Hand-over note after the visit: walking toy robot with a blaster

The customer moulds plastic parts for appliance makers and wants a toy of its own to fill its presses: 100,000 a year. Its toolroom builds only moulds that open and shut; moving cores are bought outside at a high price. Assembly is by hand, by people trained in a day, with no fitting or adjusting at the bench.

The product is a battery toy, a human-shaped robot that walks, swings its arms, turns its upper body, lights up and speaks when its head is pressed. A child can pose the arms and take the blaster out of the hand.

What they need:
- 350 to 450 mm tall to stand out on the shelf, at most 240 mm wide with the arms down, and at most 1.2 kg with cells.
- It walks at 25 mm/s or more on a table or hard floor, indoors.
- The upper body turns right round, either way, as often as the child likes, in 5 s a turn or less.
- Each hand carries 40 g with the arm held level.
- It runs on ordinary AA cells (IEC LR6, up to 14.5 by 50.5 mm) at 4.5 V, and takes about 2.5 W as it walks and talks.
- It doesn't tip over on a 10 degree slope, whichever way it faces. Pressing the head mustn't knock it down.
- Children will twist the body, force the arms and pull the legs. Nothing may break or need resetting, also with 50 N sideways on a foot.
- It is for ages five and up, to EN 71 and EN IEC 62115. The cells may be reached only with a tool, and no fastener may come loose from the cover.

The price aim is 9 dollars ex works, packed. They lost an earlier toy project on tooling cost, so expect questions about every extra mould and every painted part.

## Design

## What the brief turns into

A 400 mm figure of about 920 g has its mass centre roughly 200 mm up. On a 10 degree slope that centre moves 200 × tan 10° = 35 mm, which sets the feet. A child's hand is stronger than any motor here, so each moving joint needs a slip or a hard stop. The moulds only open and shut, so I split the body into front and rear half shells, with ribs, bosses and relief drawn fore and aft.

## Three choices of layout

| Question | Options | Decision |
|---|---|---|
| How it walks | lean over one foot and lift the other; motors in the feet; slide the feet on one-way wheels | One-way wheels. With legs 30 mm off centre, leaning takes atan(30/200) = 8.5° a step, on a tall toy. Foot motors put wires in the legs, which then wouldn't stride. |
| What moves the arms | a third motor; a rod from the walking crank | The rod. A third motor adds a gearbox and about 0.3 A to a budget of 0.55 A. |
| How power crosses the waist | a loop of cable; slip rings | Slip rings. A loop winds up when the body keeps turning. |

## Legs that stride without lifting

Two eccentrics of 2 mm throw, half a turn apart, work in slots 23 mm above the hips. Each leg swings 5° either way, which over 145 mm is a 25 mm stroke. A link 22 mm behind each bar makes a parallelogram and keeps the sole level. With the arms down, the weight stands between bar and link, so their play stays taken up.

Each boot has two toothed wheels whose axles float 1.2 mm. As the foot pushes back, the wheel shifts ahead and locks under a fixed tooth; as the foot comes forward, it rolls.

The wheels stand only 34 mm ahead and 31 mm behind, too little for the slope. Skids 1 mm off the floor, about 63 mm ahead and 54 mm behind, catch the toy.

With 50 N sideways at the floor, the bar's weakest section is the notch at 160 mm, 13.6 mm wide and 2 mm thick: 50 × 160 / (13.6 × 2² / 6) = 880 MPa. Mild steel would bend. The bar is C45 hardened to 45 HRC, which yields near 1,200 MPa. A second slot in it meets the link's 5 mm pin just past the end of the stroke, so that a leg forced beyond it doesn't bend the crank.

## One gearbox, used twice

Walking and turning use the same case, gears and 130-size motor; only the lids and output shafts differ. That saves a second set of gear moulds, which the price aim asks for. Four stages of 38 to 12 teeth give 100.6 : 1, with three identical compound gears on two shaft lines.

- **Crank:** the motor gives 1 mN m at 5,900 rpm. At 60 % efficiency the crank gets 0.06 N m at 59 rpm, and 0.16 N m at stall.
- **Last mesh at stall:** 0.163 / 0.0095 = 17 N. On teeth 2.7 mm wide, module 0.5, form factor about 0.3, that is 42 MPa, which acetal takes briefly. The controller cuts a held walking motor after half a second.
- **Bearings:** acetal hubs of 7 mm run in moulded bores close beside the legs, one in the gear case and one in the outrigger, a plate pressed into its lid. At this speed ball bearings would buy nothing.

## A waist that turns for ever

The second gearbox sits in the chest. Its 10-tooth pinion walks round a 40-tooth gear keyed between the pelvis halves: 14.7 rpm, or 4.1 s a turn. The motor offers 0.24 N m there, and turning should need about 0.06.

The pinion is loose on its shaft. A spring of about 6.5 N holds its 45° ridges in a dog at 3.65 mm mean radius. With friction of 0.2 they click over at 6.5 × 3.65 × 1.5 = 36 mN m, or about 0.15 N m at the waist. A child who twists the torso hears clicks and strips no tooth.

## Arms that are driven and still posable

A third eccentric lifts a push rod 5 mm through the middle of the waist. Its round spool works on a pin 9.6 mm off the shoulder axis, so it drives the arms in any position of the torso: 2 × asin(2.5 / 9.6) = 30° of swing.

Each arm grips the common rocker through a squeezed O-ring, meant to slip at 0.25 N m. A level arm needs 40 g × 130 mm plus 65 g × 70 mm, about 0.10 N m.

## Pressing the head

The button takes about 0.75 N at 378 mm: 0.28 N m. The weight resists with 9 N × 45 mm = 0.41 N m about the heel skids, the lean allowed for. At the click the toy may rock back on its heels, but it stays up. Once the button has bottomed, a harder push goes straight into the head and can tip it over. The button must move to the crown and work downward, so that the push ends between the skids; that changes the crest and both helmet moulds, and slanting pushes are to be tested: a hard one that leans back over atan(54 / 400) = 8° still tips the toy, so the heel skids must move back too, as far as the slant of children's pushes asks.

## Pieces and how they are made

| Pieces | Material | Process and what it asks |
|---|---|---|
| Shells, trim, gear cases, lids | ABS | Moulded; 2 mm walls, 1.6 mm in limbs and blaster, 1.4 mm in gear cases; drafted |
| Visor, chest panels, muzzle | red clear PC | Moulded |
| Gears, clutch dog, eccentrics, yoke, outrigger, wheels, shoulder rocker | acetal | Moulded; runs on steel, on ABS and, in gears, yoke and outrigger, on itself, where wear is to be tested |
| Push rod | PA6-GF30 | Moulded; stiffer than acetal |
| Leg bars; links | C45; DC01, to become C45 | Stamped, zinc plated; bars hardened, and baked after plating against hydrogen cracks; links to follow |
| Hip pins | 23MnB4 | Cold headed, hardened |
| Crank and waist shafts | C45; C10C | Flats ground to clock the hubs |
| Slip rings; wipers | brass; phosphor bronze | Turned from tube; stamped |

Colour is in the resin, and nothing is sprayed.

Motors, speaker, switches, LEDs, contacts, O-rings, clips and straight pins are bought. One screw, 2.6 × 8 mm, serves all 66 places, so nobody picks the wrong one.

## Wires

One board in the chest has four sockets of 8, 4, 3 and 2 ways, so no plug fits the wrong one. Three wires with slack pass the neck, which turns only 30° each way. Arms and legs carry none.

## Putting it together and opening it

Both gearboxes are closed first. The legs hang on two steel pins, and the pelvis closes round them. The chest lies on its face as a nest: waist gearbox, legs, head and rocker go in from behind, then the back closes with six screws. The arms close on the rocker last. The waist gearbox waits 2 mm out of mesh while the legs go in, then slides home against its seat, with nothing to adjust. For service, the same six screws open the torso; the cells need only the door's captive screw.

## Check against the brief

| Target | Verdict |
|---|---|
| 350–450 mm tall, 240 mm wide | Met: 400 and 214 mm |
| 1.2 kg | Met on estimate: 920 g; the leg steel may bring it near 1,050 g |
| 25 mm/s | To be tested: about 32 mm a turn after play and ratchet run-up, 31 mm/s |
| Full turn, 5 s | 4.1 s with the arms raised. Missed with the blaster held low: it can meet a knee after some 20°, the clutch clicks and the body turns back. Question to the buyer: is a full turn with the arms raised enough? If not, a slimmer blaster won't do: held as drawn, its middle passes 56 mm from the waist's axis, and the hips reach 54 mm. Stops must then keep the arms from turning inward and the blaster from twisting in the fist, so that both pass outside the legs; the few millimetres left at the knees are to be checked. Slip-ring life is to be tested |
| 40 g a hand | Holding: to be tested, as O-ring friction varies |
| 4.5 V, 2.5 W | Three AA cells fit: 3 × 14.5 = 43.5 mm in 44.3 mm, and 50.5 mm plus spring in 54.5 mm; 0.55 A × 4.5 V = 2.5 W, to be tested |
| 10° slope | To be tested; by the sizes it doesn't tip with the arms down, but facing downhill its wheels are free to roll. Missed with both arms level and loaded: they add 0.19 / 9 = 21 mm to some 43 mm of slope and lean, past the skids, so the boots must grow at both ends |
| Head press | To be tested: 0.28 against 0.41 N m at the click. Missed for a hard push, which can tip the toy |
| 50 N on a foot | The bar holds by the plain sum, 880 against 1,200 MPa; the peak at its notch is to be tested. Missed by the mild steel link beside it: as thick as the bar and bent with it, it fails by the same sum and must be hardened C45 too. The hardened link and the plastic round the hip pins are to be tested. The pins' heads and clips, some 8 mm wide, face about 50 × 175 / 8 = 1.1 kN; whether they hold is to be worked out |
| Forced waist, arms and legs | Clutch and O-rings slip; elbows and neck end on moulded stops, whose strength must be calculated; a forced leg turns the gears back until its slot stops it, but near the ends of its stroke the crank takes the load; to be tested |
| Simple moulds, no adjusting | The mouldings need no moving cores, and the waist gearbox slides to a stop; soldering the leads beforehand takes a practised hand, which misses the day's training: they must be bought ready soldered to their parts, but with push-on ends at the walking motor and the cell contacts, as these leads must first be threaded through narrow openings |
| EN 71, EN IEC 62115 | Screwed door with a kept screw; the rest to be tested |
| 9 dollars | Open: moulds for 57 different mouldings, bought parts and assembly time must be costed before release; served by the shared gearbox, simple moulds, coloured resin and one screw |

The weakest point is walking with both arms level and loaded. The arms then take about 0.05 of the crank's 0.06 N m, so the toy will slow and may stall. The arm eccentric's throw must halve to 1.25 mm, which leaves the arms about 0.025 N m and 15° of swing; the loaded walk is then to be tested. The 66 screws are the price of shells that open again.

I have yet to draw the crown button, the hardened links, the longer boots, the push-on lead ends and the smaller throw into the model that follows. All five hold up its release, as does the buyer's answer on the turn; the stops for the arms and blaster, needed if that answer is no, aren't in the model either.

design.py (build123d, millimetres) builds the pieces and their assembly, and ends with product, the parts list, where each made piece names the folder of its shop programs. Its other words: bodies: what moves as one, the first standing still; joins: how the copies of a body hold; joints: a tree, each at 0 in the pose drawn; flexible: thin and springy; stops: copies that meet at the end of a range; loops: pins that close a linkage; couples: gears, screws, belts and cables; followers: pushed along until they touch; rolls: how it runs on the floor; springs: their two ends; cables: drawn only; order: each copy with the way it comes from, and how far; show: about six seconds of the product at work; along: threaded on before the wire is fixed; yearly: how many are made in a year; spec: the ratings, loads, sizes and flows of such a product; drives: what moves each axis; tools: tool points with their payload. Part 1 of 4:

FILE: design.py
"""Toy walking robot with blaster: screwed ABS half shells round two equal motor gearboxes."""
import math
from bisect import bisect
from functools import cache
from itertools import accumulate

from build123d import *


# ---------------------------------------------------------------- moulding and screws
FRONT, REAR = 1, -1
WALL, THIN_WALL = 2, 1.6  # the limbs and the blaster have the thin one
RIB = 1.3  # at its tip
DRAFT, BOSS_DRAFT, END_DRAFT, LEAN = 0.7, 0.6, 1, 2.5  # pads, bosses, end walls, round skins at the parting
SCREW_D, SCREW_L, SCREW_HEAD, SCREW_HEAD_H = 2.6, 8, 4.9, 2.16  # pan-head screw for plastics
PILOT_D, PILOT_DEPTH, CLEAR_D = 2.05, 8, 2.9
BOSS_D, TUBE_D, WELL_D, FLOOR, SOCKET = 5.4, 8.2, 5.5, 2, 1.2
WASHER_D, WASHER_BORE, WASHER_T = 7, 3.2, 0.5  # ISO 7089 M3
WIDE_WASHER_D, WIDE_WASHER_T = 9, 0.8  # ISO 7093 M3
KEEPER = (4.4, 0.5, 2.2)  # the rubber washer that keeps the battery door's screw: outside, thickness, bore
TIGHT = 0.2  # press fits on mouldings, on the diameter

# ---------------------------------------------------------------- axes (heights above the floor)
AXLE_Z, ANKLE_Z, HIP_Z, CRANK_Z, WAIST_Z, SHOULDER_Z, NECK_Z = 9, 30, 175, 198, 215, 279, 300
LEG_X, ARM_X = 30, 80
UPPER_ARM = 65  # shoulder axis to elbow axis


# ---------------------------------------------------------------- forms
# Shells are drawn as seen from the front: X across, Y up, Z toward the viewer, parted at Z = 0.
def outline(points, z=0, inset=0):
    """A closed outline through corners (x, y) or (x, y, radius), moved inward by inset."""
    if sum(a[0] * b[1] - b[0] * a[1] for a, b in zip(points, [*points[1:], points[0]])) < 0:
        points = points[::-1]
    spots, corners = [Vector(p[0], p[1], z) for p in points], []
    for k, spot in enumerate(spots):
        a, b = (spot - spots[k - 1]).normalized(), (spots[(k + 1) % len(spots)] - spot).normalized()
        spot += Vector(-a.Y - b.Y, a.X + b.X) * (inset / (1 + a.dot(b)))
        turn = math.atan2(a.cross(b).Z, a.dot(b))
        r = max(points[k][2] - inset * math.copysign(1, turn), 0.2) if points[k][2:] and points[k][2] else 0
        run, bulge = r * math.tan(abs(turn) / 2), r / math.cos(turn / 2) - r
        corners.append([spot - a * run, spot + (b - a).normalized() * bulge, spot + b * run] if r else [spot])
    edges = []
    for this, following in zip(corners, [*corners[1:], corners[0]]):
        edges += [Edge.make_three_point_arc(*this)] if this[1:] else []
        edges.append(Edge.make_line(this[-1], following[0]))
    return Wire(edges)


def rect(x0, x1, y0, y1, r=0):
    return [(x0, y0, r), (x1, y0, r), (x1, y1, r), (x0, y1, r)]


def flip(points):
    return [(-p[0], *p[1:]) for p in points]


def both(points):
    """A symmetric outline from its right half."""
    return [*points, *flip([p for p in points if p[0]])[::-1]]


def stroke(a, b, width, r=0):
    """The outline of a bar from a to b."""
    k = width / 2 / math.dist(a, b)
    dx, dy = (a[1] - b[1]) * k, (b[0] - a[0]) * k
    return [(a[0] - dx, a[1] - dy, r), (b[0] - dx, b[1] - dy, r), (b[0] + dx, b[1] + dy, r), (a[0] + dx, a[1] + dy, r)]


def polar(r, angle):
    return r * math.cos(math.radians(angle)), r * math.sin(math.radians(angle))


def tiers(points, levels, side=1, inset=0):
    """A faceted block: the outline at each (height, inset). With inset, the room inside it."""
    last = len(levels) - 1
    return Solid.make_loft([outline(points, side * (z - inset * (k == last) - 0.4 * inset * (0 < k < last) - inset * (k == 0)), i + inset) for k,
        (z, i) in enumerate(levels)], ruled=True)


def pad(points, tip, root, draft=DRAFT, inset=0):
    """A drafted prism that has the outline's size at its tip and grows toward its root."""
    grown = abs(root - tip) * math.tan(math.radians(draft))
    return Solid.make_loft([outline(points, tip, inset), outline(points, root, inset - grown)], ruled=True)


def peg(x, y, d, tip, root, draft=DRAFT):
    """A drafted round pin, of diameter d at its tip."""
    h, at = abs(root - tip), Plane((x, y, tip), x_dir=(0.6, 0.8, 0), z_dir=(0, 0, root - tip))
    return Solid.make_cone(d / 2, d / 2 + h * math.tan(math.radians(draft)), h, at) if draft else Solid.make_cylinder(d / 2, h, at)


def egg(x, y, a, b, base, top, root, n=2.0):
    """An oval dome of half axes a and b, from base up to top; its drafted skirt runs down to root."""
    rings = [(f - 0.04 * (1 - f**n) ** (1 / n), base + (top - base) * (1 - f**n) ** (1 / n)) for f in (1, 0.98, 0.92, 0.8, 0.62, 0.4, 0.16)]
    rows = even([(z, a * f, b * f) for f, z in [(1 + 0.04 * (root - base) / (base - top), root), *rings]], 13)
    oval = lambda z, u, v: Wire([Edge.make_spline([Vector(x + u * math.sin(k * math.pi / 8), y - v * math.cos(k * math.pi / 8), z) for k in range(16)],
        periodic=True, parameters=list(range(17)))])
    return Solid.make_loft([oval(*row) for row in rows])


def turned(profile, axis, at=0, side=1, lean=LEAN):
    """A body of revolution through (place, radius) about a line in the parting along "X" (at that Y) or "Y"; its square faces get draft."""
    points = [list(p) for p in [(profile[0][0], 0), *profile, (profile[-1][0], 0)]]
    for p, q, step in [(p, q, q[1] - p[1]) for p, q in zip(points, points[1:]) if p[0] == q[0]]:
        (q if step > 0 else p)[0] += step * math.tan(math.radians(lean))
    place = (lambda a, r: (a, at, -side * r)) if axis == "X" else (lambda a, r: (at, a, -side * r))
    return Solid.revolve(Face(Wire.make_polygon([place(*p) for p in points])), 360, Axis(place(0, 0), (1, 0, 0) if axis == "X" else (0, 1, 0)))


def profile_x(points, x0, x1, side=1, inset=0):
    """A side view (y, height, radius), run across from x0 to x1."""
    face = Face(outline([(p[0], side * p[1], *p[2:]) for p in points], 0, inset))
    return Solid.extrude(Plane.YZ.offset(x0) * face, (x1 - x0, 0, 0))


def even(rows, count):
    """Rows at even steps, on curves that pass through the given ones and never overshoot them."""
    steps = [math.hypot(b[0] - a[0], max(abs(v - u) for u, v in zip(a[1:4], b[1:4]))) for a, b in zip(rows, rows[1:])]
    rates = [[(v - u) / h for u, v in zip(a, b)] for a, b, h in zip(rows, rows[1:], steps)]
    slopes = [rates[0], *([2 * p * q / (p + q) if p * q > 0 else 0 for p, q in zip(a, b)] for a, b in zip(rates, rates[1:])), rates[-1]]
    out = []
    for i in range(count):
        s, k = i * sum(steps) / (count - 1), 0
        while k < len(steps) - 1 and s > steps[k]:
            s, k = s - steps[k], k + 1
        t, h = s / steps[k], steps[k]
        out.append([(1 + 2 * t) * (1 - t) ** 2 * a + t * (1 - t) ** 2 * h * p + t * t * (3 - 2 * t) * b + t * t * (t - 1) * h * q for a, b, p,
            q in zip(rows[k], rows[k + 1], slopes[k], slopes[k + 1])])
    return out


def section(y, x0, x1, depth, n, side, tilt, past):
    """Half a superellipse from x0 to x1 that leans in by the draft and runs a little past the parting."""
    half, slope = (x1 - x0) / 2, math.tan(math.radians(LEAN))
    turns = [k * math.pi / 200 for k in range(201)]
    fine = [(half + past * slope, -past), *(((half - slope * z) * math.copysign(abs(math.cos(t)) ** (2 / n), math.cos(t)), z) for t in turns
        for z in [depth * abs(math.sin(t)) ** (2 / n)]), (-half - past * slope, -past)]
    run, points = [0, *accumulate(math.dist(a, b) for a, b in zip(fine, fine[1:]))], []
    for k in range(19):
        s = run[-1] * k / 18
        i = min(bisect(run, s), len(run) - 1) - 1
        x, z = (a + (b - a) * (s - run[i]) / (run[i + 1] - run[i]) for a, b in zip(fine[i], fine[i + 1]))
        points.append(Vector(x0 + half + x, y + tilt * z, side * z))
    ways = [Vector(-slope, tilt * way, side * way).normalized() * (run[-1] / 18) for way in (1, -1)]
    return Wire([Edge.make_spline(points, ways, parameters=list(range(19)), scale=False), Edge.make_line(points[-1], points[0])])


@cache
def body(rows, side=FRONT, grow=0, ends=None):
    """Half a sculpted link through rows (y, x0, x1, front depth, rear depth, fullness), grown by a relief's height or shrunk by a wall; ends: how far each end moves out."""
    rows = even([(*r[:3], r[3 if side > 0 else 4], r[5]) for r in rows], 2 * len(rows) + 3)
    wires, last, ends = [], len(rows) - 1, ends or (grow, grow)
    for k, row in enumerate(rows):
        a, b = rows[max(k - 1, 0)], rows[min(k + 1, last)]
        slopes = [way * (b[i] - a[i]) / (b[0] - a[0]) for i, way in ((1, -1), (2, 1), (3, 1))]
        mean = sum(slopes) / 3
        shift = -grow * mean / math.hypot(1, mean)
        sizes = [row[i] + way * (grow * math.hypot(1, s) + s * shift) for (i, way), s in zip(((1, -1), (2, 1), (3, 1)), slopes)]
        wires.append([row[0] + shift, *sizes, row[4]])
    low, high = rows[0][0] - ends[0] - wires[0][0], rows[-1][0] + ends[1] - wires[-1][0]
    ease = lambda k: max(0, 1 - 2 * k / last) ** 2
    tilt = math.tan(math.radians(END_DRAFT))
    return Solid.make_loft([section(w[0] + low * ease(k) + high * ease(last - k), *w[1:], side, tilt * (1 - 2 * k / last), 4 - 0.3 * grow) for k,
        w in enumerate(wires)])


def beyond(side, z=0):
    """All that lies on the other side of the parting."""
    return Solid.make_box(400, 700, 100, Plane((-200, -200, z - 100 if side > 0 else z)))


def within(shapes, limit):
    return [s for shape in shapes for s in Compound(shape.intersect(limit) or []).solids()]


def union(shapes):
    return shapes[0].fuse(*shapes[1:]) if shapes[1:] else shapes[0]


def put(*shapes):
    add(list(shapes), clean=False)


def cut(*shapes):
    add(list(shapes), mode=Mode.SUBTRACT, clean=False)


def emboss(raised, outlines, side=FRONT, top=50):
    """Relief on a curved skin: the outlines, up to the skin's raised copy."""
    put(*within([pad(o, side * top, -side * 2, 0.6, 0.15) for o in outlines], raised))


def dot(x, y, d):
    """The outline of a rivet's head."""
    return rect(x - d / 2, x + d / 2, y - d / 2, y + d / 2, 0.45 * d)


def hollow(side, rooms, keep=()):
    """Hollows a half shell and parts it; the bosses and ribs in keep stay standing."""
    room = union(rooms)
    cut(*(room.cut(*keep) if keep else room).solids())
    cut(beyond(side))
    if across := within([k for k in keep if min(side * v.Z for v in k.vertices()) < -0.01], beyond(side)):
        put(*across)


# A screw joint: the pilot boss's end sits in a socket under the floor that the head bears on.
def boss(x, y, z, side, root=60):
    return peg(x, y, BOSS_D, z, side * root, BOSS_DRAFT)


def pilot(x, y, z, side, depth=PILOT_DEPTH):
    lead = Solid.make_cone(PILOT_D / 2 + 0.5, PILOT_D / 2 - 0.1, 0.6, Plane((x, y, z - side * 0.1), z_dir=(0, 0, side)))
    return peg(x, y, PILOT_D - depth * 0.018, z + side * depth, z - side, 0.52).fuse(lead)


def tube(x, y, z, side, root=60):
    return peg(x, y, TUBE_D, z - side * SOCKET, side * root, BOSS_DRAFT)


def well(x, y, z, side, root=60):
    steps = [(0, -SOCKET - 1), (BOSS_D / 2 + 0.25, -SOCKET - 1), (BOSS_D / 2 + 0.1, 0), (CLEAR_D / 2, 0), (CLEAR_D / 2, FLOOR), (WELL_D / 2, FLOOR)]
    h = root - side * z
    steps += [(WELL_D / 2 + (h - FLOOR) * math.tan(math.radians(BOSS_DRAFT)), h), (0, h)]
    return Solid.revolve(Face(Wire.make_polygon([(x + 0.6 * r, y + 0.8 * r, z + side * t) for r, t in steps])), 360, Axis((x, y, 0), (0, 0, 1)))


def cup(x, y, z):
    """The seat in a front shell for a trim piece's boss, which is screwed from inside."""
    return peg(x, y, TUBE_D, z - FLOOR, 60)


def cup_hole(x, y, z):
    return peg(x, y, BOSS_D + 0.3, z, 60).fuse(peg(x, y, CLEAR_D, z - FLOOR - 1, z + 1, 0))


def fastening(side, heads, screws):
    """What stands inside a half for its screws, whose heads lie in the half named by heads."""
    return [(tube if side == heads else boss)(*s, side) for s in screws]


def screw_holes(side, heads, screws, depth=PILOT_DEPTH):
    return [well(*s, side) if side == heads else pilot(*s, side, depth) for s in screws]


def rod(axis, at, r, start, end, side=1):
    """A round seat along a line in the parting."""
    return turned([(start, r), (end, r)], axis, at, side, 0)


def ring(x, y, outer, inner, tip, root):
    return peg(x, y, outer, tip, root, 3).cut(peg(x, y, inner, root, tip + (tip - root) / 10, 3))


DC_MOTOR_D = 20.1  # can diameter
DC_MOTOR_FLATS = 15.1  # over the can's flats
DC_MOTOR_BODY = 25  # length of the can and its end cap
DC_MOTOR_CAP = 5  # length of the end cap
DC_MOTOR_TABS = 3  # length of the terminals behind it
DC_MOTOR_SHAFT = 2  # shaft diameter, round
DC_MOTOR_SHAFT_L = 9  # shaft's end from the front
DC_MOTOR_BOSS = 6.1  # boss round the shaft, diameter
DC_MOTOR_BOSS_H = 1.6  # boss height


def motor_can(width, top, length):
    with BuildSketch(Plane.XY.offset(top)) as can:
        Circle(width / 2)
        Rectangle(width + 1, DC_MOTOR_FLATS + width - DC_MOTOR_D, mode=Mode.INTERSECT)
    return Solid.extrude(can.sketch.face(), (0, 0, -length))


def make_dc_motor_motor():
    top = Align.CENTER, Align.CENTER, Align.MAX
    with BuildPart() as motor:
        add(motor_can(DC_MOTOR_D, 0, DC_MOTOR_BODY - DC_MOTOR_CAP))
        fillet(motor.faces().sort_by(Axis.Z)[-1].edges(), 0.9)  # the can is drawn from sheet
        add(motor_can(DC_MOTOR_D - 1, DC_MOTOR_CAP - DC_MOTOR_BODY, DC_MOTOR_CAP))  # plastic end cap
        Cylinder(DC_MOTOR_BOSS / 2, DC_MOTOR_BOSS_H, align=(Align.CENTER, Align.CENTER, Align.MIN))
        Cylinder(DC_MOTOR_SHAFT / 2 + 0.02, 2 * DC_MOTOR_BOSS_H + 2, mode=Mode.SUBTRACT)
        with Locations((0, 0, -DC_MOTOR_BODY)):
            Cylinder(DC_MOTOR_BOSS / 2, DC_MOTOR_TABS / 2, align=top)  # rear bearing
        with Locations((-DC_MOTOR_D * 0.33, 0, -DC_MOTOR_BODY), (DC_MOTOR_D * 0.33, 0, -DC_MOTOR_BODY)):
            Box(0.4, DC_MOTOR_D * 0.1, DC_MOTOR_TABS, align=top)  # terminals
    return motor.part


def make_dc_motor_shaft():
    with BuildPart() as shaft:
        with Locations((0, 0, -DC_MOTOR_BOSS_H - 0.9)):
            Cylinder(DC_MOTOR_SHAFT / 2, DC_MOTOR_SHAFT_L + DC_MOTOR_BOSS_H + 0.9, align=(Align.CENTER, Align.CENTER, Align.MIN))
        chamfer(shaft.edges().group_by(Axis.Z)[-1], 0.2)
    return shaft.part


SPEAKER_D = 28  # outside diameter
SPEAKER_H = 5  # depth over all
SPEAKER_RIM = 2  # width of the gasket on the rim
SPEAKER_RIM_H = 0.6  # gasket thickness
SPEAKER_TRAY = 2.6  # basket depth, rim to floor
SPEAKER_FLOOR = 22  # diameter of the basket's floor
SPEAKER_CUP = 13.5  # magnet cup diameter
SPEAKER_VENT = 2.2  # vents in the floor


def make_speaker_basket():
    a, b, g = SPEAKER_D / 2 - SPEAKER_RIM - 0.8, SPEAKER_FLOOR / 2, -SPEAKER_RIM_H
    with BuildPart() as basket:
        with BuildSketch(Plane.XZ):  # 0.5 mm sheet, pressed to a tray with a flat rim
            with BuildLine():
                Polyline((0, -SPEAKER_TRAY), (b, -SPEAKER_TRAY), (a, g), (SPEAKER_D / 2, g), (SPEAKER_D / 2, g - 0.5), (a + 0.5, g - 0.5),
                    (b + 0.4, -SPEAKER_TRAY - 0.5), (0, -SPEAKER_TRAY - 0.5), close=True)
            make_face()
        revolve(axis=Axis.Z)
        with PolarLocations((SPEAKER_CUP + SPEAKER_FLOOR) / 4, 6):
            Cylinder(SPEAKER_VENT / 2, 100, mode=Mode.SUBTRACT)
        with Locations((0, 0, -SPEAKER_H)):
            Cylinder(SPEAKER_CUP / 2, SPEAKER_H - SPEAKER_TRAY, align=(Align.CENTER, Align.CENTER, Align.MIN))  # the magnet in its cup
        fillet(basket.edges().group_by(Axis.Z)[0], 0.5)
    return basket.part


def make_speaker_cone():
    a, g, c = SPEAKER_D / 2 - SPEAKER_RIM, -SPEAKER_RIM_H, SPEAKER_CUP * 0.36
    roll, low = 0.07 * SPEAKER_D, -SPEAKER_TRAY + 0.6
    with BuildPart() as cone:
        with BuildSketch(Plane.XZ):  # rim, roll, cone and dome: one curve drawn twice, 0.25 mm apart
            with BuildLine():
                for up in (0, 0.25):
                    Line((a - 0.02, g + up), (a - 0.8, g + up))
                    ThreePointArc((a - 0.8, g + up), (a - 0.8 - roll / 2, g + up + 0.1 * roll), (a - 0.8 - roll, g + up))
                    Line((a - 0.8 - roll, g + up), (c, low + up))
                    ThreePointArc((c, low + up), (c / 2, low + up + 0.19 * c), (0, low + up + 0.25 * c))
                Line((a - 0.02, g), (a - 0.02, g + 0.25))
                Line((0, low + 0.25 * c), (0, low + 0.25 * c + 0.25))
            make_face()
        revolve(axis=Axis.Z)
    return cone.part


def make_speaker_gasket():
    with BuildPart() as gasket:
        Cylinder(SPEAKER_D / 2, SPEAKER_RIM_H, align=(Align.CENTER, Align.CENTER, Align.MAX))
        Cylinder(SPEAKER_D / 2 - SPEAKER_RIM, SPEAKER_RIM_H, align=(Align.CENTER, Align.CENTER, Align.MAX), mode=Mode.SUBTRACT)
    return gasket.part


def make_speaker_terminals():
    wide = (SPEAKER_FLOOR - SPEAKER_CUP) / 2 - 0.6
    with BuildPart() as terminals:
        with Locations((0, -(SPEAKER_FLOOR + SPEAKER_CUP) / 4, -SPEAKER_TRAY - 0.5)):
            Box(SPEAKER_CUP * 0.38, wide, 0.6, align=(Align.CENTER, Align.CENTER, Align.MAX))
        with Locations((-SPEAKER_CUP * 0.1, -(SPEAKER_FLOOR + SPEAKER_CUP) / 4, -SPEAKER_TRAY - 1.1),
            (SPEAKER_CUP * 0.1, -(SPEAKER_FLOOR + SPEAKER_CUP) / 4, -SPEAKER_TRAY - 1.1)):
            Cylinder(min(wide, SPEAKER_CUP * 0.2) * 0.4, 0.2, align=(Align.CENTER, Align.CENTER, Align.MAX))  # solder
    return terminals.part


SLIDE_SWITCH_L = 12.7  # body length along the travel
SLIDE_SWITCH_W = 6.9  # body width
SLIDE_SWITCH_H = 8  # body height, along the lever
SLIDE_SWITCH_TURN = 0  # 0: lever up from the board, 90: lever level with the board
SLIDE_SWITCH_MID = 4.0  # height of the body's middle above the board
SLIDE_SWITCH_LEVER = 4  # how far the lever stands out
SLIDE_SWITCH_LEVER_X = 4  # lever size along the travel
SLIDE_SWITCH_LEVER_Y = 3  # lever size across
SLIDE_SWITCH_TRAVEL = 4  # travel from one position to the next
SLIDE_SWITCH_WAYS = 2  # positions
SLIDE_SWITCH_PINS = [[-4.7, 0], [0, 0], [4.7, 0]]  # pins' places on the board, x and y
SLIDE_SWITCH_PIN = 1.2  # pin width


def make_slide_switch_body():
    run = SLIDE_SWITCH_TRAVEL * (SLIDE_SWITCH_WAYS - 1)
    with BuildPart() as case:
        with Locations(Location((0, 0, SLIDE_SWITCH_MID), (SLIDE_SWITCH_TURN, 0, 0))):
            Box(SLIDE_SWITCH_L - 0.4, SLIDE_SWITCH_W - 0.4, SLIDE_SWITCH_H)  # base
            with Locations((0, 0, 0.4)):
                Box(SLIDE_SWITCH_L, SLIDE_SWITCH_W, SLIDE_SWITCH_H - 0.8)  # steel frame folded round it
            with Locations((0, 0, SLIDE_SWITCH_H / 2)):
                Box(SLIDE_SWITCH_LEVER_X + run + 0.2, SLIDE_SWITCH_LEVER_Y + 0.2, 2, mode=Mode.SUBTRACT)
        with Locations(*[(x, y, -1.2) for x, y in SLIDE_SWITCH_PINS]):
            Box(SLIDE_SWITCH_PIN, 0.4, 4)
    return case.part


def make_slide_switch_lever():
    with BuildPart() as lever:  # drawn at the -x end of its travel
        with Locations(Location((-SLIDE_SWITCH_TRAVEL * (SLIDE_SWITCH_WAYS - 1) / 2, 0, SLIDE_SWITCH_MID), (SLIDE_SWITCH_TURN, 0, 0))):
            with Locations((0, 0, SLIDE_SWITCH_H / 2 - 0.95)):
                Box(SLIDE_SWITCH_LEVER_X, SLIDE_SWITCH_LEVER_Y, SLIDE_SWITCH_LEVER + 0.95, align=(Align.CENTER, Align.CENTER, Align.MIN))
    return lever.part


TACT_SWITCH_W = 6  # body, both ways
TACT_SWITCH_H = 5  # height of the button's top over the board
TACT_SWITCH_HB = 3.5  # height of the body over the board
TACT_SWITCH_BUTTON = 3.5  # button diameter
TACT_SWITCH_RIM = 5  # height of the button's round part; below H if a square head for a cap stands on it
TACT_SWITCH_PX = 6.5  # terminals apart along x, middle of hole or pad
TACT_SWITCH_PY = 4.5  # terminals apart along y
TACT_SWITCH_LEG = 0.7  # terminal width
TACT_SWITCH_PIN = 3.5  # terminal length below the board's top, 0 for surface mount
TACT_SWITCH_SPAN = 7  # width over the terminals


def make_tact_switch_body():
    side, pin = TACT_SWITCH_W / 2, TACT_SWITCH_PX / 2
    leg = [(side - 0.3, 1), (side - 0.3, 1.3), (side + 0.7, 1.3), (side + 0.7, 0.3), (TACT_SWITCH_SPAN / 2, 0.3), (TACT_SWITCH_SPAN / 2, 0), (side + 0.4, 0),
        (side + 0.4, 1)]
    if TACT_SWITCH_PIN:  # kinked, so that it holds in the board until it is soldered
        leg = [(side - 0.3, 1), (side - 0.3, 1.3), (pin + 0.15, 1.3), (pin + 0.15, 0), (TACT_SWITCH_SPAN / 2, -1), (pin + 0.15, -2), (pin + 0.1, -TACT_SWITCH_PIN),
               (pin - 0.1, -TACT_SWITCH_PIN), (pin - 0.15, -2), (TACT_SWITCH_SPAN / 2 - 0.3, -1), (pin - 0.15, 0), (pin - 0.15, 1)]
    with BuildPart() as case:
        with Locations((0, 0, (TACT_SWITCH_HB - 0.4) / 2)):
            Box(TACT_SWITCH_W, TACT_SWITCH_W, TACT_SWITCH_HB - 0.4)
        with Locations((0, 0, TACT_SWITCH_HB - 0.2)):
            Box(TACT_SWITCH_W - 0.3, TACT_SWITCH_W - 0.3, 0.4)  # the steel cover
        with Locations(*[(s * 0.38 * TACT_SWITCH_W, t * 0.38 * TACT_SWITCH_W, TACT_SWITCH_HB + 0.1) for s in (-1, 1) for t in (-1, 1)]):
            Cylinder(0.07 * TACT_SWITCH_W, 0.2)  # the pegs that rivet it on
        with Locations((0, 0, TACT_SWITCH_HB)):
            Cylinder(TACT_SWITCH_BUTTON / 2 + 0.1, 2.6, mode=Mode.SUBTRACT)
        for y in (-TACT_SWITCH_PY / 2, TACT_SWITCH_PY / 2):
            with BuildSketch(Plane.XZ.offset(y)):
                with BuildLine():
                    Polyline(*leg, close=True)
                make_face()
                mirror(about=Plane.YZ)
            extrude(amount=TACT_SWITCH_LEG / 2, both=True)
    return case.part


def make_tact_switch_button():
    with BuildPart() as button:
        with Locations((0, 0, TACT_SWITCH_HB - 0.8)):
            Cylinder(TACT_SWITCH_BUTTON / 2, TACT_SWITCH_RIM - TACT_SWITCH_HB + 0.8, align=(Align.CENTER, Align.CENTER, Align.MIN))
        chamfer(button.faces().sort_by(Axis.Z)[-1].edges(), 0.15)
    return button.part


LEAF_SWITCH_BASE = (9, 6, 3)  # the stack that holds the leaves: along them, across them, and along its screw
LEAF_L, LEAF_W, LEAF_T, LEAF_NOSE = 19, 2.4, 0.2, 1.3  # the nose's radius
LEAF_MOST = 4.5  # the nose's travel; the contacts close after 1 mm and then bend together


def make_leaf_switch_base():
    length, width, thickness = LEAF_SWITCH_BASE
    with BuildPart() as base:
        Box(length, width, thickness, align=(Align.MAX, Align.CENTER, Align.CENTER))
        with Locations((-length / 2, 0, 0)):
            Cylinder(CLEAR_D / 2, thickness, mode=Mode.SUBTRACT)
        Cylinder(1.05, LEAF_W + 0.2, rotation=(90, 0, 0), mode=Mode.SUBTRACT)  # the leaves' root
        with Locations((-length, -width / 4, 0), (-length, width / 4, 0)):
            Box(3, 1.4, 0.3, align=(Align.MAX, Align.CENTER, Align.CENTER))  # solder tabs
    return base.part


def make_leaf_switch_leaves():
    """Drawn closed."""
    with BuildPart() as leaves:
        Cylinder(1, LEAF_W, rotation=(90, 0, 0))
        Box(LEAF_L, LEAF_W, LEAF_T, align=(Align.MIN, Align.CENTER, Align.CENTER))
        with Locations((0, 0, 0.6)):
            Box(LEAF_L * 0.7, LEAF_W, LEAF_T, align=(Align.MIN, Align.CENTER, Align.CENTER))
        with Locations((LEAF_L * 0.6, 0, 0.3)):
            Cylinder(0.7, 0.6)  # contacts
        with Locations((LEAF_L, 0, 0)):
            Cylinder(LEAF_NOSE, LEAF_W, rotation=(90, 0, 0))
    return leaves.part


SOCKET_PITCH, SOCKET_ENDS, SOCKET_SIDES, SOCKET_H, PLUG_TOP = 2, 1.95, (-2.8, 1.7), 6, 8  # JST PH: beyond the end pins, beside the pins, and the heights
SOCKET_WALL, SOCKET_FLOOR, SOCKET_PIN, SOCKET_TAIL, SOCKET_HOLE = 0.5, 1.5, 0.5, 3.4, 0.75


def pin_places(ways):
    return [((k - (ways - 1) / 2) * SOCKET_PITCH, 0) for k in range(ways)]


def socket_outline(ways):
    half = (ways - 1) * SOCKET_PITCH / 2 + SOCKET_ENDS
    return rect(-half, half, *SOCKET_SIDES)


def make_socket(ways):
    with BuildPart() as socket:
        put(pad(socket_outline(ways), SOCKET_H, 0, 0))
        cut(pad(socket_outline(ways), SOCKET_H + 1, SOCKET_FLOOR, 0, SOCKET_WALL), pad(rect(-0.6, 0.6, 0, 3), SOCKET_H + 1, SOCKET_FLOOR + 1, 0))  # keyway
        with Locations(*pin_places(ways)):
            Cylinder(SOCKET_PIN / 2, SOCKET_TAIL, align=(Align.CENTER, Align.CENTER, Align.MAX))
    return socket.part


def make_plug(ways):
    with BuildPart() as plug:
        put(pad(socket_outline(ways), SOCKET_FLOOR, SOCKET_H + 1, 0, SOCKET_WALL - 0.01), pad(socket_outline(ways), PLUG_TOP, SOCKET_H + 0.8, 0))
        put(pad(rect(-0.5, 0.5, 0, SOCKET_SIDES[1]), SOCKET_FLOOR + 1.2, SOCKET_H + 1, 0))  # key
    return plug.part


HIP_CLIP, CLUTCH_CLIP, GROOVE_PLAY = (4, 9, 0.7), (2.3, 6, 0.6), 0.04  # DIN 6799: groove, outside, thickness


def make_clip(groove, outside, thickness):
    """Open toward +X."""
    with BuildPart() as clip:
        with BuildSketch():
            Circle(outside / 2)
            Circle(groove / 2, mode=Mode.SUBTRACT)
            Rectangle(outside, 0.84 * groove, align=(Align.MIN, Align.CENTER), mode=Mode.SUBTRACT)
        extrude(amount=thickness)
    return clip.part


def make_screw():
    r, h = SCREW_D / 2, SCREW_HEAD / 2
    with BuildPart() as screw:
        with BuildSketch(Plane.XZ):
            Polygon((0, -SCREW_L), (0.25, -SCREW_L), (r, 2.1 - SCREW_L), (r, 0), (h, 0), (h, 1.25), (h - 0.8, SCREW_HEAD_H), (0, SCREW_HEAD_H), align=None)
        revolve(axis=Axis.Z)
        with Locations((0, 0, SCREW_HEAD_H)):  # cross recess
            Box(2.6, 0.6, 2.2, mode=Mode.SUBTRACT)
            Box(0.6, 2.6, 2.2, mode=Mode.SUBTRACT)
    return screw.part


def make_washer(d, thickness, hole=WASHER_BORE):
    with BuildPart() as washer:
        Cylinder(d / 2, thickness, align=(Align.CENTER, Align.CENTER, Align.MIN))
        Cylinder(hole / 2, 3 * thickness, mode=Mode.SUBTRACT)
    return washer.part


def make_o_ring(inside, cord):
    with BuildPart() as o_ring:
        Torus((inside + cord) / 2, cord / 2)
    return o_ring.part


def make_led(d):
    height = {3: 5.2, 5: 8.6}[d]
    with BuildPart() as led:
        Cylinder(d / 2 + 0.4, 1, align=(Align.CENTER, Align.CENTER, Align.MIN))
        Cylinder(d / 2, height, align=(Align.CENTER, Align.CENTER, Align.MIN))
        fillet(led.edges().group_by(Axis.Z)[-1], d / 2 - 0.15)
        Box(3, 0.5, 4, align=(Align.CENTER, Align.CENTER, Align.MAX))  # leads
    return led.part


def make_cell():
    with BuildPart() as cell:
        Cylinder(CELL_D / 2, CELL_L - 1.2, align=(Align.CENTER, Align.CENTER, Align.MIN))
        chamfer(cell.edges().filter_by(GeomType.CIRCLE), 0.4)
        Cylinder(2.55, CELL_L, align=(Align.CENTER, Align.CENTER, Align.MIN))
    return cell.part


def cell_contact(plus, minus):
    """A plate with a dome for a plus pole and a conical spring for a minus pole, at these places along Y; a single one has a solder tab."""
    poles = plus + minus
    with BuildPart() as contact:
        with BuildSketch():
            RectangleRounded(CONTACT_W, CONTACT_W + max(poles) - min(poles), 0.8)
            if len(poles) == 1:
                with Locations((8.5, 0)):
                    Rectangle(8, 3)
        extrude(amount=CONTACT_T)
        for y in plus:
            with Locations((0, y, CONTACT_T)):
                Cone(2.2, 1.5, CONTACT_DOME, align=(Align.CENTER, Align.CENTER, Align.MIN))
        for y in minus:
            with Locations((0, y, CONTACT_T)):
                reach = 2 * (BAY_X - CONTACT_T) - CONTACT_DOME - CELL_L + 0.3
                Cone(4, 2.4, reach, align=(Align.CENTER, Align.CENTER, Align.MIN))
                Cone(3.4, 1.8, reach, align=(Align.CENTER, Align.CENTER, Align.MIN), mode=Mode.SUBTRACT)
    return contact.part


# ---------------------------------------------------------------- legs
BAR_T, BAR_W, BAR_X = 2, 9, 22.3  # the steel bar inside each leg
BAR_HIP_W, BAR_FLARE = 16, 160
LINK_W, LINK_WEB, LINK_X = 6, 3.1, BAR_X - BAR_T - 0.2  # its parallel link
BAR_Y, LINK_Y = -10, 12
SPREAD = LINK_Y - BAR_Y
LAP = 1.2  # how deep the shells' ribs sit in the bar's notches
SHIN = ((41, -22.5, 22.5, 33, 29, 2.8), (55, -23, 23, 31.5, 28.5, 2.8), (75, -23.5, 23.5, 30.5, 29, 2.7), (98, -24.5, 24.5, 31, 31, 2.6),
    (114, -24.5, 24.5, 30, 30, 2.6), (126, -24, 24, 28.5, 28, 2.6))
KNEE_Y, KNEE_HALF, KNEE_BASE, KNEE_TOP = 122, (21, 28), 16, 43
STRAP = (61, 71)
SHIN_RIBS, SHIN_RIB_PITCH = (41.8, 60.6), 9.5
SHIN_SCREW, KNEE_SCREW = (0, 80, -9), (0, 133, 24.5)
SHIN_LAPS, THIGH_LAPS = (56, 98), (120, 160)
THIGH = ((112, -18.5, 18.5, 21.5, 22, 2.9), (132, -19, 19, 22.5, 23, 2.9), (152, -20, 20, 24, 24.5, 2.9), (170, -20, 21, 25, 25, 2.9), (181, -20, 19, 24, 24, 2.9),
    (191, -20, 10, 19.5, 19.5, 2.9))
THIGH_TOP = [(-30, 168), (-15, 168), (7, 189), (30, 189), (30, 200), (-30, 200)]  # open toward the pelvis
THIGH_SCREWS = [(2, 146, 10), (6, 172, 10)]
HIP_DISC_Y, HIP_DISC_R = 170, 11
BOOT = ((-68, -9, 6, 9, 9, 2.8), (-65, -16, 14, 14, 14, 2.8), (-58, -22, 21, 18.5, 18.5, 3), (-46, -25, 26, 23, 23, 3.2), (-32, -26.5, 30, 32, 32, 3.4),
    (-14, -26.5, 33, 34.5, 34.5, 3.4),
        (12, -26.5, 32.5, 34.5, 34.5, 3.4), (32, -23.5, 27, 31.5, 31.5, 3.2), (50, -18, 21, 23, 23, 3), (58, -11, 13, 14, 14, 2.8))  # seen from above
BOOT_RIM, SKID_GAP = 3, 1  # above the floor
SKIDS = [rect(-8, 7, -63.8, -62.2, 0.6), rect(-6, 8, 53, 54.6, 0.6), rect(28.2, 29.8, -16, 10, 0.6)]  # at toe, heel and outer edge: they catch the toy on a 10 degree slope
TURRET, TURRET_TOP = rect(-17, 17, -22, 22, 7.5), 45  # reaches up inside the shin
WHEEL_YS, WHEEL_W, WHEEL_FLOAT = (-34, 31), 22, 1.2  # bar and link stand between the front and rear wheels
RATCHET_TEETH, RATCHET_R, RATCHET_ROOT, PAWL_AHEAD, PAWL_ABOVE = 14, 8.3, 6.9, 8.65, 1.4
TYRE = (13, 2.5)
PIN_D, AXLE_L, ANKLE_PIN_L = 3, 30, 16
AXLE_DROP = 0.25  # room under an axle, so that sole and boot never pinch it
ANKLE_PIN_X, ANKLE_CHEEKS = -15, (-13.5, -3)  # from the leg's middle
SOLE_SCREWS = [(0, -53, 4.5), (21, -4, 4.5), (-18, -21, 4.5), (2, 47.5, 4.5)]


def bar_edge(y):
    return (BAR_W + (BAR_HIP_W - BAR_W) * (y - ANKLE_Z) / (BAR_FLARE - ANKLE_Z)) / 2


def lap_rib(y, side):
    """The front rib forks round the bar; the rear one passes beside the link and bears in the bar's other notch."""
    half, tip = (10, -BAR_Y) if side == FRONT else (LEG_X - BAR_X - 0.3, -BAR_Y - bar_edge(y) + LAP - 0.05)
    return pad(rect(-half, half, y - RIB / 2, y + RIB / 2), tip, side * 40, BOSS_DRAFT)


def lap_slots(y, hands):
    mid = LEG_X - BAR_X - BAR_T / 2
    return [pad(rect(h * mid - BAR_T / 2 - 0.05, h * mid + BAR_T / 2 + 0.05, y - 2, y + 2), -BAR_Y + bar_edge(y) - LAP + 0.05, -BAR_Y - 1) for h in hands]


def shin_room(side):
    return body(SHIN, side, -THIN_WALL, (1, -WALL))


def make_shin_front():
    (a, b), (x, y, z) = KNEE_HALF, KNEE_SCREW
    knee = lambda grow: egg(0, KNEE_Y, a + grow, b + grow, KNEE_BASE, KNEE_TOP + grow, grow / 2 - 1.8, 2.2)
    with BuildPart() as shin:
        put(body(SHIN))
        emboss(body(SHIN, FRONT, 1.8), [rect(-30, 30, *STRAP)])
        put(*(egg(k * SHIN_RIB_PITCH, sum(SHIN_RIBS) / 2, 2, (SHIN_RIBS[1] - SHIN_RIBS[0]) / 2, 31.6 - abs(k), 34.6 - abs(k), 28.5, 2.6) for k in (-1, 0, 1)))
        emboss(body(SHIN, FRONT, 1.3), [both([(0, 86, 22), (15, 91, 14), (22.5, 106), (12, 106)])], top=36)  # rim under the knee guard
        put(knee(0))
        put(egg(0, KNEE_Y - 6, 9.8, 12, 38.5, KNEE_TOP + 3, 35, 2.3).cut(*(pad(rect(-2.6, 2.6, *h), 34, 50) for h in ((121.5, 131), (101, 106.5)))))  # knee badge
        put(*(pad(rect(-2.4, 2.4, h, h + 1.6), KNEE_TOP + 3.5, KNEE_TOP, 8) for h in (113.5, 117)))
        hollow(FRONT, [shin_room(FRONT), knee(-THIN_WALL)], [tube(*SHIN_SCREW, FRONT), tube(x, y, z, FRONT), *(lap_rib(h, FRONT) for h in SHIN_LAPS)])
        cut(profile_x([(125.3, -1), (125.6, 12), (137, 21), (155, 25.5), (155, -1)], -30, 30))  # the guard stands in front of the thigh
        cut(body(THIGH[:3], FRONT, 0.4))
        cut(well(*SHIN_SCREW, FRONT), well(x, y, z, FRONT), *(s for h in SHIN_LAPS for s in lap_slots(h, (1, -1))))
    return shin.part


def make_shin_rear():
    with BuildPart() as shin:
        put(body(SHIN, REAR))
        emboss(body(SHIN, REAR, 1.8), [rect(-30, 30, *STRAP)], REAR)
        hollow(REAR, [shin_room(REAR)], [boss(*SHIN_SCREW, REAR), *(lap_rib(h, REAR) for h in SHIN_LAPS)])
        cut(body(THIGH[:3], REAR, 0.4))
        cut(pilot(*SHIN_SCREW, REAR, 17))
    return shin.part


@cache
def thigh_half(side):
    """Of the left leg; it is screwed from behind, and the knee guard's screw goes into its front."""
    (x, y, z), r = KNEE_SCREW, HIP_DISC_R
    with BuildPart() as thigh:
        put(body(THIGH, side))
        emboss(body(THIGH, side, 0.6), [rect(-4.5, 4.5, 150.5, 186)], side)
        emboss(body(THIGH, side, 1), [rect(-25, -6, 162, 164), rect(-25, -6, 151, 153), rect(6, 15.5, 166, 168), rect(6, 25, 154, 156),
            rect(14, 25, 142, 144), *(rect(x - 0.6, x + 0.6, 151.5, 174) for x in (-2.6, 0, 2.6))], side)
        put(turned([(10, r), (22, r), (23.5, r - 2), (23.5, 4), (24.2, 3.3)], "X", HIP_DISC_Y, side))
        keep = [lap_rib(h, side) for h in THIGH_LAPS]
        if side == FRONT:
            put(peg(x, y, BOSS_D, z, 19, BOSS_DRAFT))
            keep += [boss(x, y, z - 9.5, side), *(boss(*s, side) for s in THIGH_SCREWS)]
        else:
            keep += [tube(*s, side) for s in THIGH_SCREWS]
        hollow(side, [body(THIGH, side, -THIN_WALL, (1, -1.2)), turned([(8, r - WALL), (20.6, r - WALL), (21.4, r - 3.2)], "X", HIP_DISC_Y, side)], keep)
        cut(pad(THIGH_TOP, -side, side * 30))
        if side == FRONT:
            cut(pilot(x, y, z, REAR), *(pilot(*s, side, 11) for s in THIGH_SCREWS), *(s for h in THIGH_LAPS for s in lap_slots(h, (-1,))))
        else:
            cut(*(well(*s, side) for s in THIGH_SCREWS))
    return thigh.part


def make_thigh_front_left():
    return thigh_half(FRONT)


def make_thigh_rear_left():
    return thigh_half(REAR)


def make_thigh_front_right():
    return mirror(thigh_half(FRONT), Plane.YZ)


def make_thigh_rear_right():
    return mirror(thigh_half(REAR), Plane.YZ)


@cache
def make_boot_left():
    axle_top, pin_top = AXLE_Z - BOOT_RIM + PIN_D / 2 + 0.04, ANKLE_Z - BOOT_RIM + PIN_D / 2 + 0.04
    turret = [(20, -0.5), (TURRET_TOP - 3, 0), (TURRET_TOP, 1.5)]
    with BuildPart() as boot:
        put(body(BOOT))
        emboss(body(BOOT, FRONT, 1.5), [*(rect(x - 1.8, x + 1.8, *y, 1) for x in (-6, 0, 6) for y in ((-41.5, -30), (-61, -55))),
            *(stroke((a, -29), (b, -45), 2.2) for a, b in ((-11.5, -12), (-16.5, -17.3), (12, 14), (17.5, 20.5)))], top=38)  # instep ribs and toe cap
        emboss(body(BOOT, FRONT, 1.2), [[(23, -26), (26, -40), (40, -40), (40, 18), (24, 18)], rect(-32, -21.5, -42, -24),  # side guards,
            *(dot(x, y, 2.4) for x in (-6, 0, 6) for y in (-44, -47.4)), *(rect(2.4 * k - 0.8, 2.4 * k + 0.8, -53.2, -50) for k in range(-6, 7))], top=38)  # rivets and a serrated band
        put(tiers(TURRET, turret))
        hollow(FRONT, [body(BOOT, FRONT, -THIN_WALL), tiers(TURRET, turret, inset=THIN_WALL)], [
            *(boss(*s, FRONT) for s in SOLE_SCREWS),
            *(pad(rect(x - RIB / 2, x + RIB / 2, y - 4.5, y + 3.5), axle_top, 50, BOSS_DRAFT) for x in (-WHEEL_W / 2 - 2.4, WHEEL_W / 2 + 2.4) for y in WHEEL_YS),  # these ride on the axles
            *(pad(rect(-1, 1, y - PAWL_AHEAD - 4, y - PAWL_AHEAD), AXLE_Z - BOOT_RIM + PAWL_ABOVE, 50, BOSS_DRAFT) for y in WHEEL_YS),  # fixed teeth: a wheel that slides ahead locks under one
            *(pad(rect(x - RIB / 2, x + RIB / 2, y - 3, y + 3), pin_top, 50, BOSS_DRAFT) for x in ANKLE_CHEEKS for y in (BAR_Y, LINK_Y))])  # these hold the ankle pins down
        cut(pad(rect(LINK_X - LEG_X - 0.9, BAR_X + BAR_T - LEG_X + 1.2, BAR_Y - BAR_HIP_W / 2 - 0.3, LINK_Y + BAR_HEEL + 0.3), 36, 50),
            *(pilot(*s, FRONT, 14 if abs(s[1]) < 45 else 10) for s in SOLE_SCREWS))
    return boot.part


def make_boot_right():
    return mirror(make_boot_left(), Plane.YZ)


@cache
def make_sole_left():
    axle, pin, gap, grip = AXLE_Z - BOOT_RIM, ANKLE_Z - BOOT_RIM, PIN_D / 2 + 0.05, (PIN_D - PRESS) / 2
    x0, x1, half = ANKLE_PIN_X, ANKLE_PIN_X + ANKLE_PIN_L, WHEEL_W / 2 + 0.3
    with BuildPart() as sole:
        put(*within([body(BOOT, FRONT, -THIN_WALL - 0.25)], Solid.make_box(100, 140, THIN_WALL, Plane((-50, -80, 0)))))
        put(*(peg(x, y, TUBE_D, z + SOCKET, 1) for x, y, z in SOLE_SCREWS))
        put(*(pad(rect(x - 0.7, x + 0.7, BAR_Y - 4, LINK_Y + 4), pin + 1.4, 1, BOSS_DRAFT) for x in ANKLE_CHEEKS))
        put(*(pad(rect(x0 - 1.3, x1 + 1.3, y - 0.7, y + 0.7), pin + 1.3, 1, BOSS_DRAFT) for y in (BAR_Y, LINK_Y)))
        for y, x in ((BAR_Y, BAR_X - LEG_X), (LINK_Y, LINK_X - LEG_X)):  # each ankle pin is pressed into a round-bottomed slot
            cut(pad(rect(x0 - 0.1, x1 + 0.1, y - grip, y + grip), pin, 40, 0).fuse(Solid.make_cylinder(grip, ANKLE_PIN_L + 0.2, Plane((x0 - 0.1, y, pin), z_dir=(1, 0, 0)))),
                pad(rect(x - 0.1, x + BAR_T + 0.1, y - 2, y + 2), pin - 6.6, 40))
        for y in WHEEL_YS:
            put(pad(rect(-AXLE_L / 2 - 1.6, AXLE_L / 2 + 1.6, y - 4.4, y + 3.2), axle + 1.3, 1))
            cut(pad(rect(-half, half, y - 9.4 - WHEEL_FLOAT, y + 9.4), -1, 12))
            cut(pad(rect(-AXLE_L / 2 - 0.15, AXLE_L / 2 + 0.15, y - gap - WHEEL_FLOAT, y + gap), axle - PIN_D / 2 - AXLE_DROP, 12))  # the axle floats in this slot
        cut(*(well(*s, REAR, 2) for s in SOLE_SCREWS))
        put(*(pad(o, SKID_GAP - BOOT_RIM, 0.5, 2) for o in SKIDS))
    return sole.part


def make_sole_right():
    return mirror(make_sole_left(), Plane.YZ)


def make_wheel():
    pitch, tooth = 360 / RATCHET_TEETH, ((RATCHET_ROOT, 0.27), (RATCHET_R, 0.38), (RATCHET_R, 0.62), (RATCHET_ROOT, 0.73))
    ratchet = [polar(r, pitch * (k + 0.3 + t)) for k in range(RATCHET_TEETH) for r, t in tooth]
    with BuildPart() as wheel:
        for side in (1, -1):
            put(pad(ratchet, side * (WHEEL_W / 2 - 3.2), 0, 0.55, 0.08), peg(0, 0, TYRE[0] + 0.5, side * WHEEL_W / 2, 0, 0))  # the tyre is stretched on to the hub
        for side in (1, -1):
            cut(peg(0, 0, 10.4, side, side * WHEEL_W).cut(peg(0, 0, 5.4, side * (WHEEL_W + 1), 0)), peg(0, 0, PIN_D + RUN, 0, side * WHEEL_W, 0.55))
    return wheel.part


def bar_outline():
    """A tapered blade about its ankle and hip pins, and a head that reaches back to the crank and to the link's pin."""
    blade = [(bar_edge(ANKLE_Z), ANKLE_Z - 5, 4), *((bar_edge(y) - depth, y + along, r) for y in sorted(SHIN_LAPS + THIGH_LAPS)
        for depth, along, r in ((0, -1.1, 0), (LAP, -1.1, 0.4), (LAP, 1.1, 0.4), (0, 1.1, 0)))]
    ring, top = CRANK_SLOT_W / 2 + 3, CRANK_Z + CRANK_SLOT_HALF + CRANK_SLOT_W / 2 + 3
    head = [(BAR_HIP_W / 2, BAR_FLARE + 4, 2), (SPREAD + BAR_HEEL, HIP_Z - 8, 4), (SPREAD + BAR_HEEL, HIP_Z + 6, 4), (ring - BAR_Y, top, 7), (-ring - BAR_Y, top, 7),
        (-BAR_HIP_W / 2, HIP_Z + 3, 8)]
    return [*blade, *head, *flip(blade)[::-1]]


def link_outline():
    ankle, hip = ANKLE_HOLE / 2 + LINK_WEB, HIP_HOLE / 2 + LINK_WEB
    return both([(ankle, ANKLE_Z - ankle, 4), (ankle, ANKLE_Z + 4, 3), (LINK_W / 2, ANKLE_Z + 8, 3), (LINK_W / 2, HIP_Z - 9, 3), (hip, HIP_Z - 4, 3), (hip, HIP_Z + hip, 5)])


def strip_with_eyes(points):
    with BuildPart() as strip:
        with BuildSketch():
            add(Face(outline(points)))
            with Locations((0, ANKLE_Z)):
                Circle(ANKLE_HOLE / 2, mode=Mode.SUBTRACT)
            with Locations((0, HIP_Z)):
                Circle(HIP_HOLE / 2, mode=Mode.SUBTRACT)
        extrude(amount=BAR_T)
    return strip.part


def make_leg_bar():
    """Its second slot lies round the link's pin and stops a forced leg, so that the crank isn't bent."""
    with BuildPart() as bar:
        add(strip_with_eyes(bar_outline()))
        with BuildSketch():
            with Locations((-BAR_Y, CRANK_Z)):
                SlotCenterToCenter(2 * CRANK_SLOT_HALF, CRANK_SLOT_W, rotation=90)
            with Locations((SPREAD, HIP_Z)):
                SlotCenterToCenter(2 * STOP_SLOT_HALF, STOP_SLOT_W, rotation=90)
        extrude(amount=BAR_T, mode=Mode.SUBTRACT)
    return bar.part


def make_leg_link():
    return strip_with_eyes(link_outline())


# ---------------------------------------------------------------- gearbox, used for walking and for the waist
# Its own frame: the output shaft is Z, the lid lies on Z = 0, the motor stands on the lid toward +X.
MODULE, PINION_TEETH, WHEEL_TEETH, SHIFT, BACKLASH = 0.5, 12, 38, 0.3, 0.1
STAGE = WHEEL_TEETH / PINION_TEETH  # four stages give 100.6 : 1, so the crank makes 59 turns a minute
CENTRES, MOTOR_X = MODULE * (PINION_TEETH + WHEEL_TEETH) / 2, 22.5
LAY = (MOTOR_X / 2, math.sqrt(CENTRES**2 - MOTOR_X**2 / 4))
GEAR_T, GEAR_STEP, GEAR_HUB, FIRST_GEAR_Z = 2, 2.8, 4.8, -0.6
SHAFT_D, LAY_L, PRESS, RUN, PIN_EDGE, OUTPUT_HUB, OUTPUT_T = 3, 14, 0.08, 0.1, 0.3, 3.6, 2.7
FLAT, JOURNAL_D, JOURNAL_BOSS, BOSS_OUT = 0.5, 7, 10.4, 1.8  # a flat on the shafts clocks and drives all that sits on them; acetal hubs are the journals
CLUSTER_GATE_X, OUTPUT_GATE_X, GATE_DIMPLE_D, GATE_SUNK = 2, 5, 2.4, 0.5  # a dimple keeps each gate's stub below the faces that run
CASE = [(-12.3, -13, 12), (31.7, -13, 5), (31.7, 12, 6), (20, 17.8, 8), (-3, 17.8, 4), (-12.3, 8, 10)]
CASE_DEPTH, CASE_WALL, LID_T, CUP_H = 14.2, 1.4, 2, 16
CASE_SCREWS, WAIST_TAB = [(10, -10), (0, 14.4)], (10, 17, 7.5)
WALK_BOX_X, WAIST_BOX_Y = -4.5, 260  # where the lids lie
OUTPUT_Z, JOURNAL_END = FIRST_GEAR_Z - 3 * GEAR_STEP, -CASE_DEPTH - BOSS_OUT - 0.4
THROW, ECCENTRIC_D, ECCENTRIC_W, ECCENTRIC_FLANGE, CRANK_SHAFT_L = 2, 9, 4, 1.2, 52
HUB_X = -WALK_BOX_X - JOURNAL_END  # on both sides, the leg's eccentric stops on a hub here
CRANK_SLOT_W, CRANK_SLOT_HALF = ECCENTRIC_D + 0.2, THROW + 0.5
HIP_RANGE = [math.degrees(math.atan2(CRANK_Z - HIP_Z, -BAR_Y) - math.acos((s * THROW - BAR_Y) / math.hypot(CRANK_Z - HIP_Z, BAR_Y))) for s in (-1, 1)]
HIP_PIN_D, HIP_PIN_HEAD, HIP_PIN_TIP, HIP_PIN_LEAD, HIP_TUBE_D, HIP_WEB, HIP_FLOAT = 5, (8, 1.5), 2.2, 0.5, 8, 2, 0.1

HIP_PIN_X, HIP_PINS = BAR_X + BAR_T + HIP_FLOAT, [(-BAR_Y, BAR_X), (-LINK_Y, LINK_X)]  # head and clip; each pin's place, and the strip that its tubes keep off
HIP_HOLE, ANKLE_HOLE = HIP_PIN_D + RUN, PIN_D + RUN
STOP_SLOT_W, STOP_SLOT_HALF, BAR_HEEL = HIP_PIN_D + 0.3, SPREAD * math.sin(math.radians(HIP_RANGE[1])), 6
OUTRIGGER_X, OUTRIGGER_T, OUTRIGGER_TOP, HIP_EAR = 17, 2.5, -6.3, 5.5
OUTRIGGER = [(-LINK_Y - HIP_EAR, OUTRIGGER_TOP, 1.5), (6.3, OUTRIGGER_TOP, 4), (HIP_EAR - BAR_Y, 14, 3), (HIP_EAR - BAR_Y, CRANK_Z - HIP_Z + HIP_EAR, 4),
    (-LINK_Y - HIP_EAR, CRANK_Z - HIP_Z + HIP_EAR, 4)]
MOTOR_SOCKET = Pos(-12, 2, 0) * Rot(180, 0, 90)  # on the outrigger's inner face, so that its pins end short of the left leg's bar
SOCKET_COLLAR, SOCKET_LEAD, SOCKET_LEDGE = 3, 0.5, 0.6  # the collar's height and lead-in, and the ledge that the socket stops on
ARM_THROW, ARM_ECCENTRIC_D, YOKE_R, YOKE_LIP, YOKE_TOP = 2.5, 10, 7.5, 9.5, 11.2
ROD_D, ROD_FOOT_D, ROD_NECK_D, SPOOL_D, SPOOL_NECK_D, LEVER, LEVER_PIN_D = 5.6, 4.4, 2.6, 28, 5, 9.6, 4  # the rod is stoutest in its upper guide
SPOOL_BLEND = 1.5  # where the spool's neck meets its flanges
ROCK = math.degrees(math.asin(ARM_THROW / LEVER))
WAIST_TEETH, WAIST_PINION_TEETH, WAIST_GEAR_Y, WAIST_GEAR_T = 40, 10, 233.8, 3.8
WAIST_MODULE, WAIST_SHIFT, WAIST_BACKLASH = 0.75, 0.35, 0.2  # coarse teeth stay in mesh over the waist's play
WAIST_CENTRES, WAIST_SHAFT_L, WAIST_PINION_L = WAIST_MODULE * (WAIST_TEETH + WAIST_PINION_TEETH) / 2, 38, 6
GUIDE_D, GUIDE_TOP, SLEEVE_BORE, LUG_W, LUG_T, LUG_R, WIRE_SLOTS = 9.6, 249, 15.8, 3, 2.3, 7, (-30, 30)  # the waist gear's tube, sleeve and lugs
CLUTCH_D, CLUTCH_DISC, CLUTCH_DOG_L, CLUTCH_TEETH, CLUTCH_RISE = 10, 1.2, 3.2, 6, 0.8  # flanks of 45 degrees: 6 to 7 N of spring give 0.15 N m at the waist
CLUTCH_Y = WAIST_BOX_Y + JOURNAL_END - CLUTCH_DOG_L  # where its two faces meet
WAIST_SHAFT_Y, CLUTCH_GROOVE = WAIST_BOX_Y + LID_T - WAIST_SHAFT_L, 1
CLUTCH_GROOVE_W = 0.8  # the thinnest grinding wheel; the spring keeps the clip on the outer flank
CLUTCH_WASHER_Y = WAIST_SHAFT_Y + CLUTCH_GROOVE + CLUTCH_CLIP[2]
CLUTCH_TRAVEL = CLUTCH_Y - CLUTCH_DISC - WAIST_GEAR_Y - WAIST_GEAR_T  # until the pinion's disc meets the waist gear
CLUTCH_SPRING = (4.6, 0.5, CLUTCH_Y - CLUTCH_DISC - WAIST_PINION_L - CLUTCH_WASHER_Y - WASHER_T)  # outside, wire, fitted length


def teeth(count, shift, module=MODULE, backlash=BACKLASH):
    """An involute gear's face, 20 degrees, with a tooth on +X."""
    pitch, press = module * count / 2, math.radians(20)
    base, root, tip = pitch * math.cos(press), pitch - module * (1.25 - shift), pitch + module * (1 + shift)
    involute = lambda r: math.tan(a := math.acos(min(base / r, 1))) - a
    half = lambda r: math.degrees((module * (math.pi / 2 + 2 * shift * math.tan(press)) - backlash / 2) / (2 * pitch) + involute(pitch) - involute(r))
    radii, edges = (root, (max(base, root) + tip) / 2, tip), []
    for k in range(count):
        at = 360 * k / count
        rise, fall = ([polar(r, at + way * half(r)) for r in radii[::-way]] for way in (-1, 1))
        edges += [Edge.make_three_point_arc(*rise), Edge.make_line(rise[-1], fall[0]), Edge.make_three_point_arc(*fall),
            Edge.make_line(fall[-1], polar(root, at + 360 / count - half(root)))]
    return Face(Wire(edges))


def bore(d, z0, z1):
    """A through hole with a lead-in at both ends."""
    lead = [(0, z0), (d / 2 + 0.2, z0), (d / 2, z0 + 0.3), (d / 2, z1 - 0.3), (d / 2 + 0.2, z1), (0, z1)]
    return Solid.revolve(Face(Wire.make_polygon([(r, 0, z) for r, z in lead])), 360, Axis.Z)


def keyed_bore(d, z0, z1, turn=0):
    """The same for a shaft with a flat, which faces +X before it is turned."""
    flat = d / 2 - FLAT
    lead = [(-d, z0), (flat + 0.2, z0), (flat, z0 + 0.3), (flat, z1 - 0.3), (flat + 0.2, z1), (-d, z1)]
    keep = Solid.extrude(Face(Wire.make_polygon([(x, -d, z) for x, z in lead])), (0, 2 * d, 0))
    return within([bore(d, z0, z1)], keep)[0].rotate(Axis.Z, turn)


def long_bore(d, start, land, end):
    """A long hole fits over its land, and opens with the draft from there to its end."""
    way, wide = math.copysign(1, end - start), d / 2 + abs(end - land) * math.tan(math.radians(BOSS_DRAFT))
    steps = [(0, start), (d / 2 + 0.2, start), (d / 2, start + 0.3 * way), (d / 2, land), (wide, end - 0.3 * way), (wide + 0.2, end), (0, end)]
    return Solid.revolve(Face(Wire.make_polygon([(r, 0, z) for r, z in steps])), 360, Axis.Z)


def make_motor_pinion():
    with BuildPart() as gear:
        extrude(teeth(PINION_TEETH, SHIFT), 4, dir=(0, 0, -1))
        cut(bore(DC_MOTOR_SHAFT - 0.06, -4, 0))
    return gear.part


def clutch_teeth(play, outer):
    """Radial ridges of 45 degrees that stand on Z = 0."""
    foot, top = CLUTCH_RISE + 0.5 + play, CLUTCH_RISE + play
    ridge = Face(Wire.make_polygon([(2.6 - 3 * play, y, z) for y, z in ((-foot, -0.3), (foot, -0.3), (0.2, top), (-0.2, top))]))
    return [Solid.extrude(ridge, (outer - 2.6 + 3 * play, 0, 0)).rotate(Axis.Z, 360 * k / CLUTCH_TEETH) for k in range(CLUTCH_TEETH)]


def make_waist_pinion():
    """Loose on its shaft. A spring holds its ridges in the dog's grooves, and they click over when the torso is stopped or forced."""
    length = CLUTCH_DISC + WAIST_PINION_L
    with BuildPart() as gear:
        extrude(Pos(0, 0, -CLUTCH_DISC) * teeth(WAIST_PINION_TEETH, WAIST_SHIFT, WAIST_MODULE, WAIST_BACKLASH), WAIST_PINION_L, dir=(0, 0, -1))
        Cylinder(CLUTCH_D / 2, CLUTCH_DISC, align=(Align.CENTER, Align.CENTER, Align.MAX))
        put(*clutch_teeth(0, CLUTCH_D / 2 - 0.3))
        cut(bore(SHAFT_D + RUN, -length, 0))
    return gear.part


def make_clutch_dog():
    with BuildPart() as dog:
        put(peg(0, 0, CLUTCH_D, 2, 0, 0), peg(0, 0, JOURNAL_D, CLUTCH_DOG_L, 1, 0))
        cut(*clutch_teeth(0.03, CLUTCH_D))
        cut(keyed_bore(SHAFT_D - PRESS, 0, CLUTCH_DOG_L))
    return dog.part
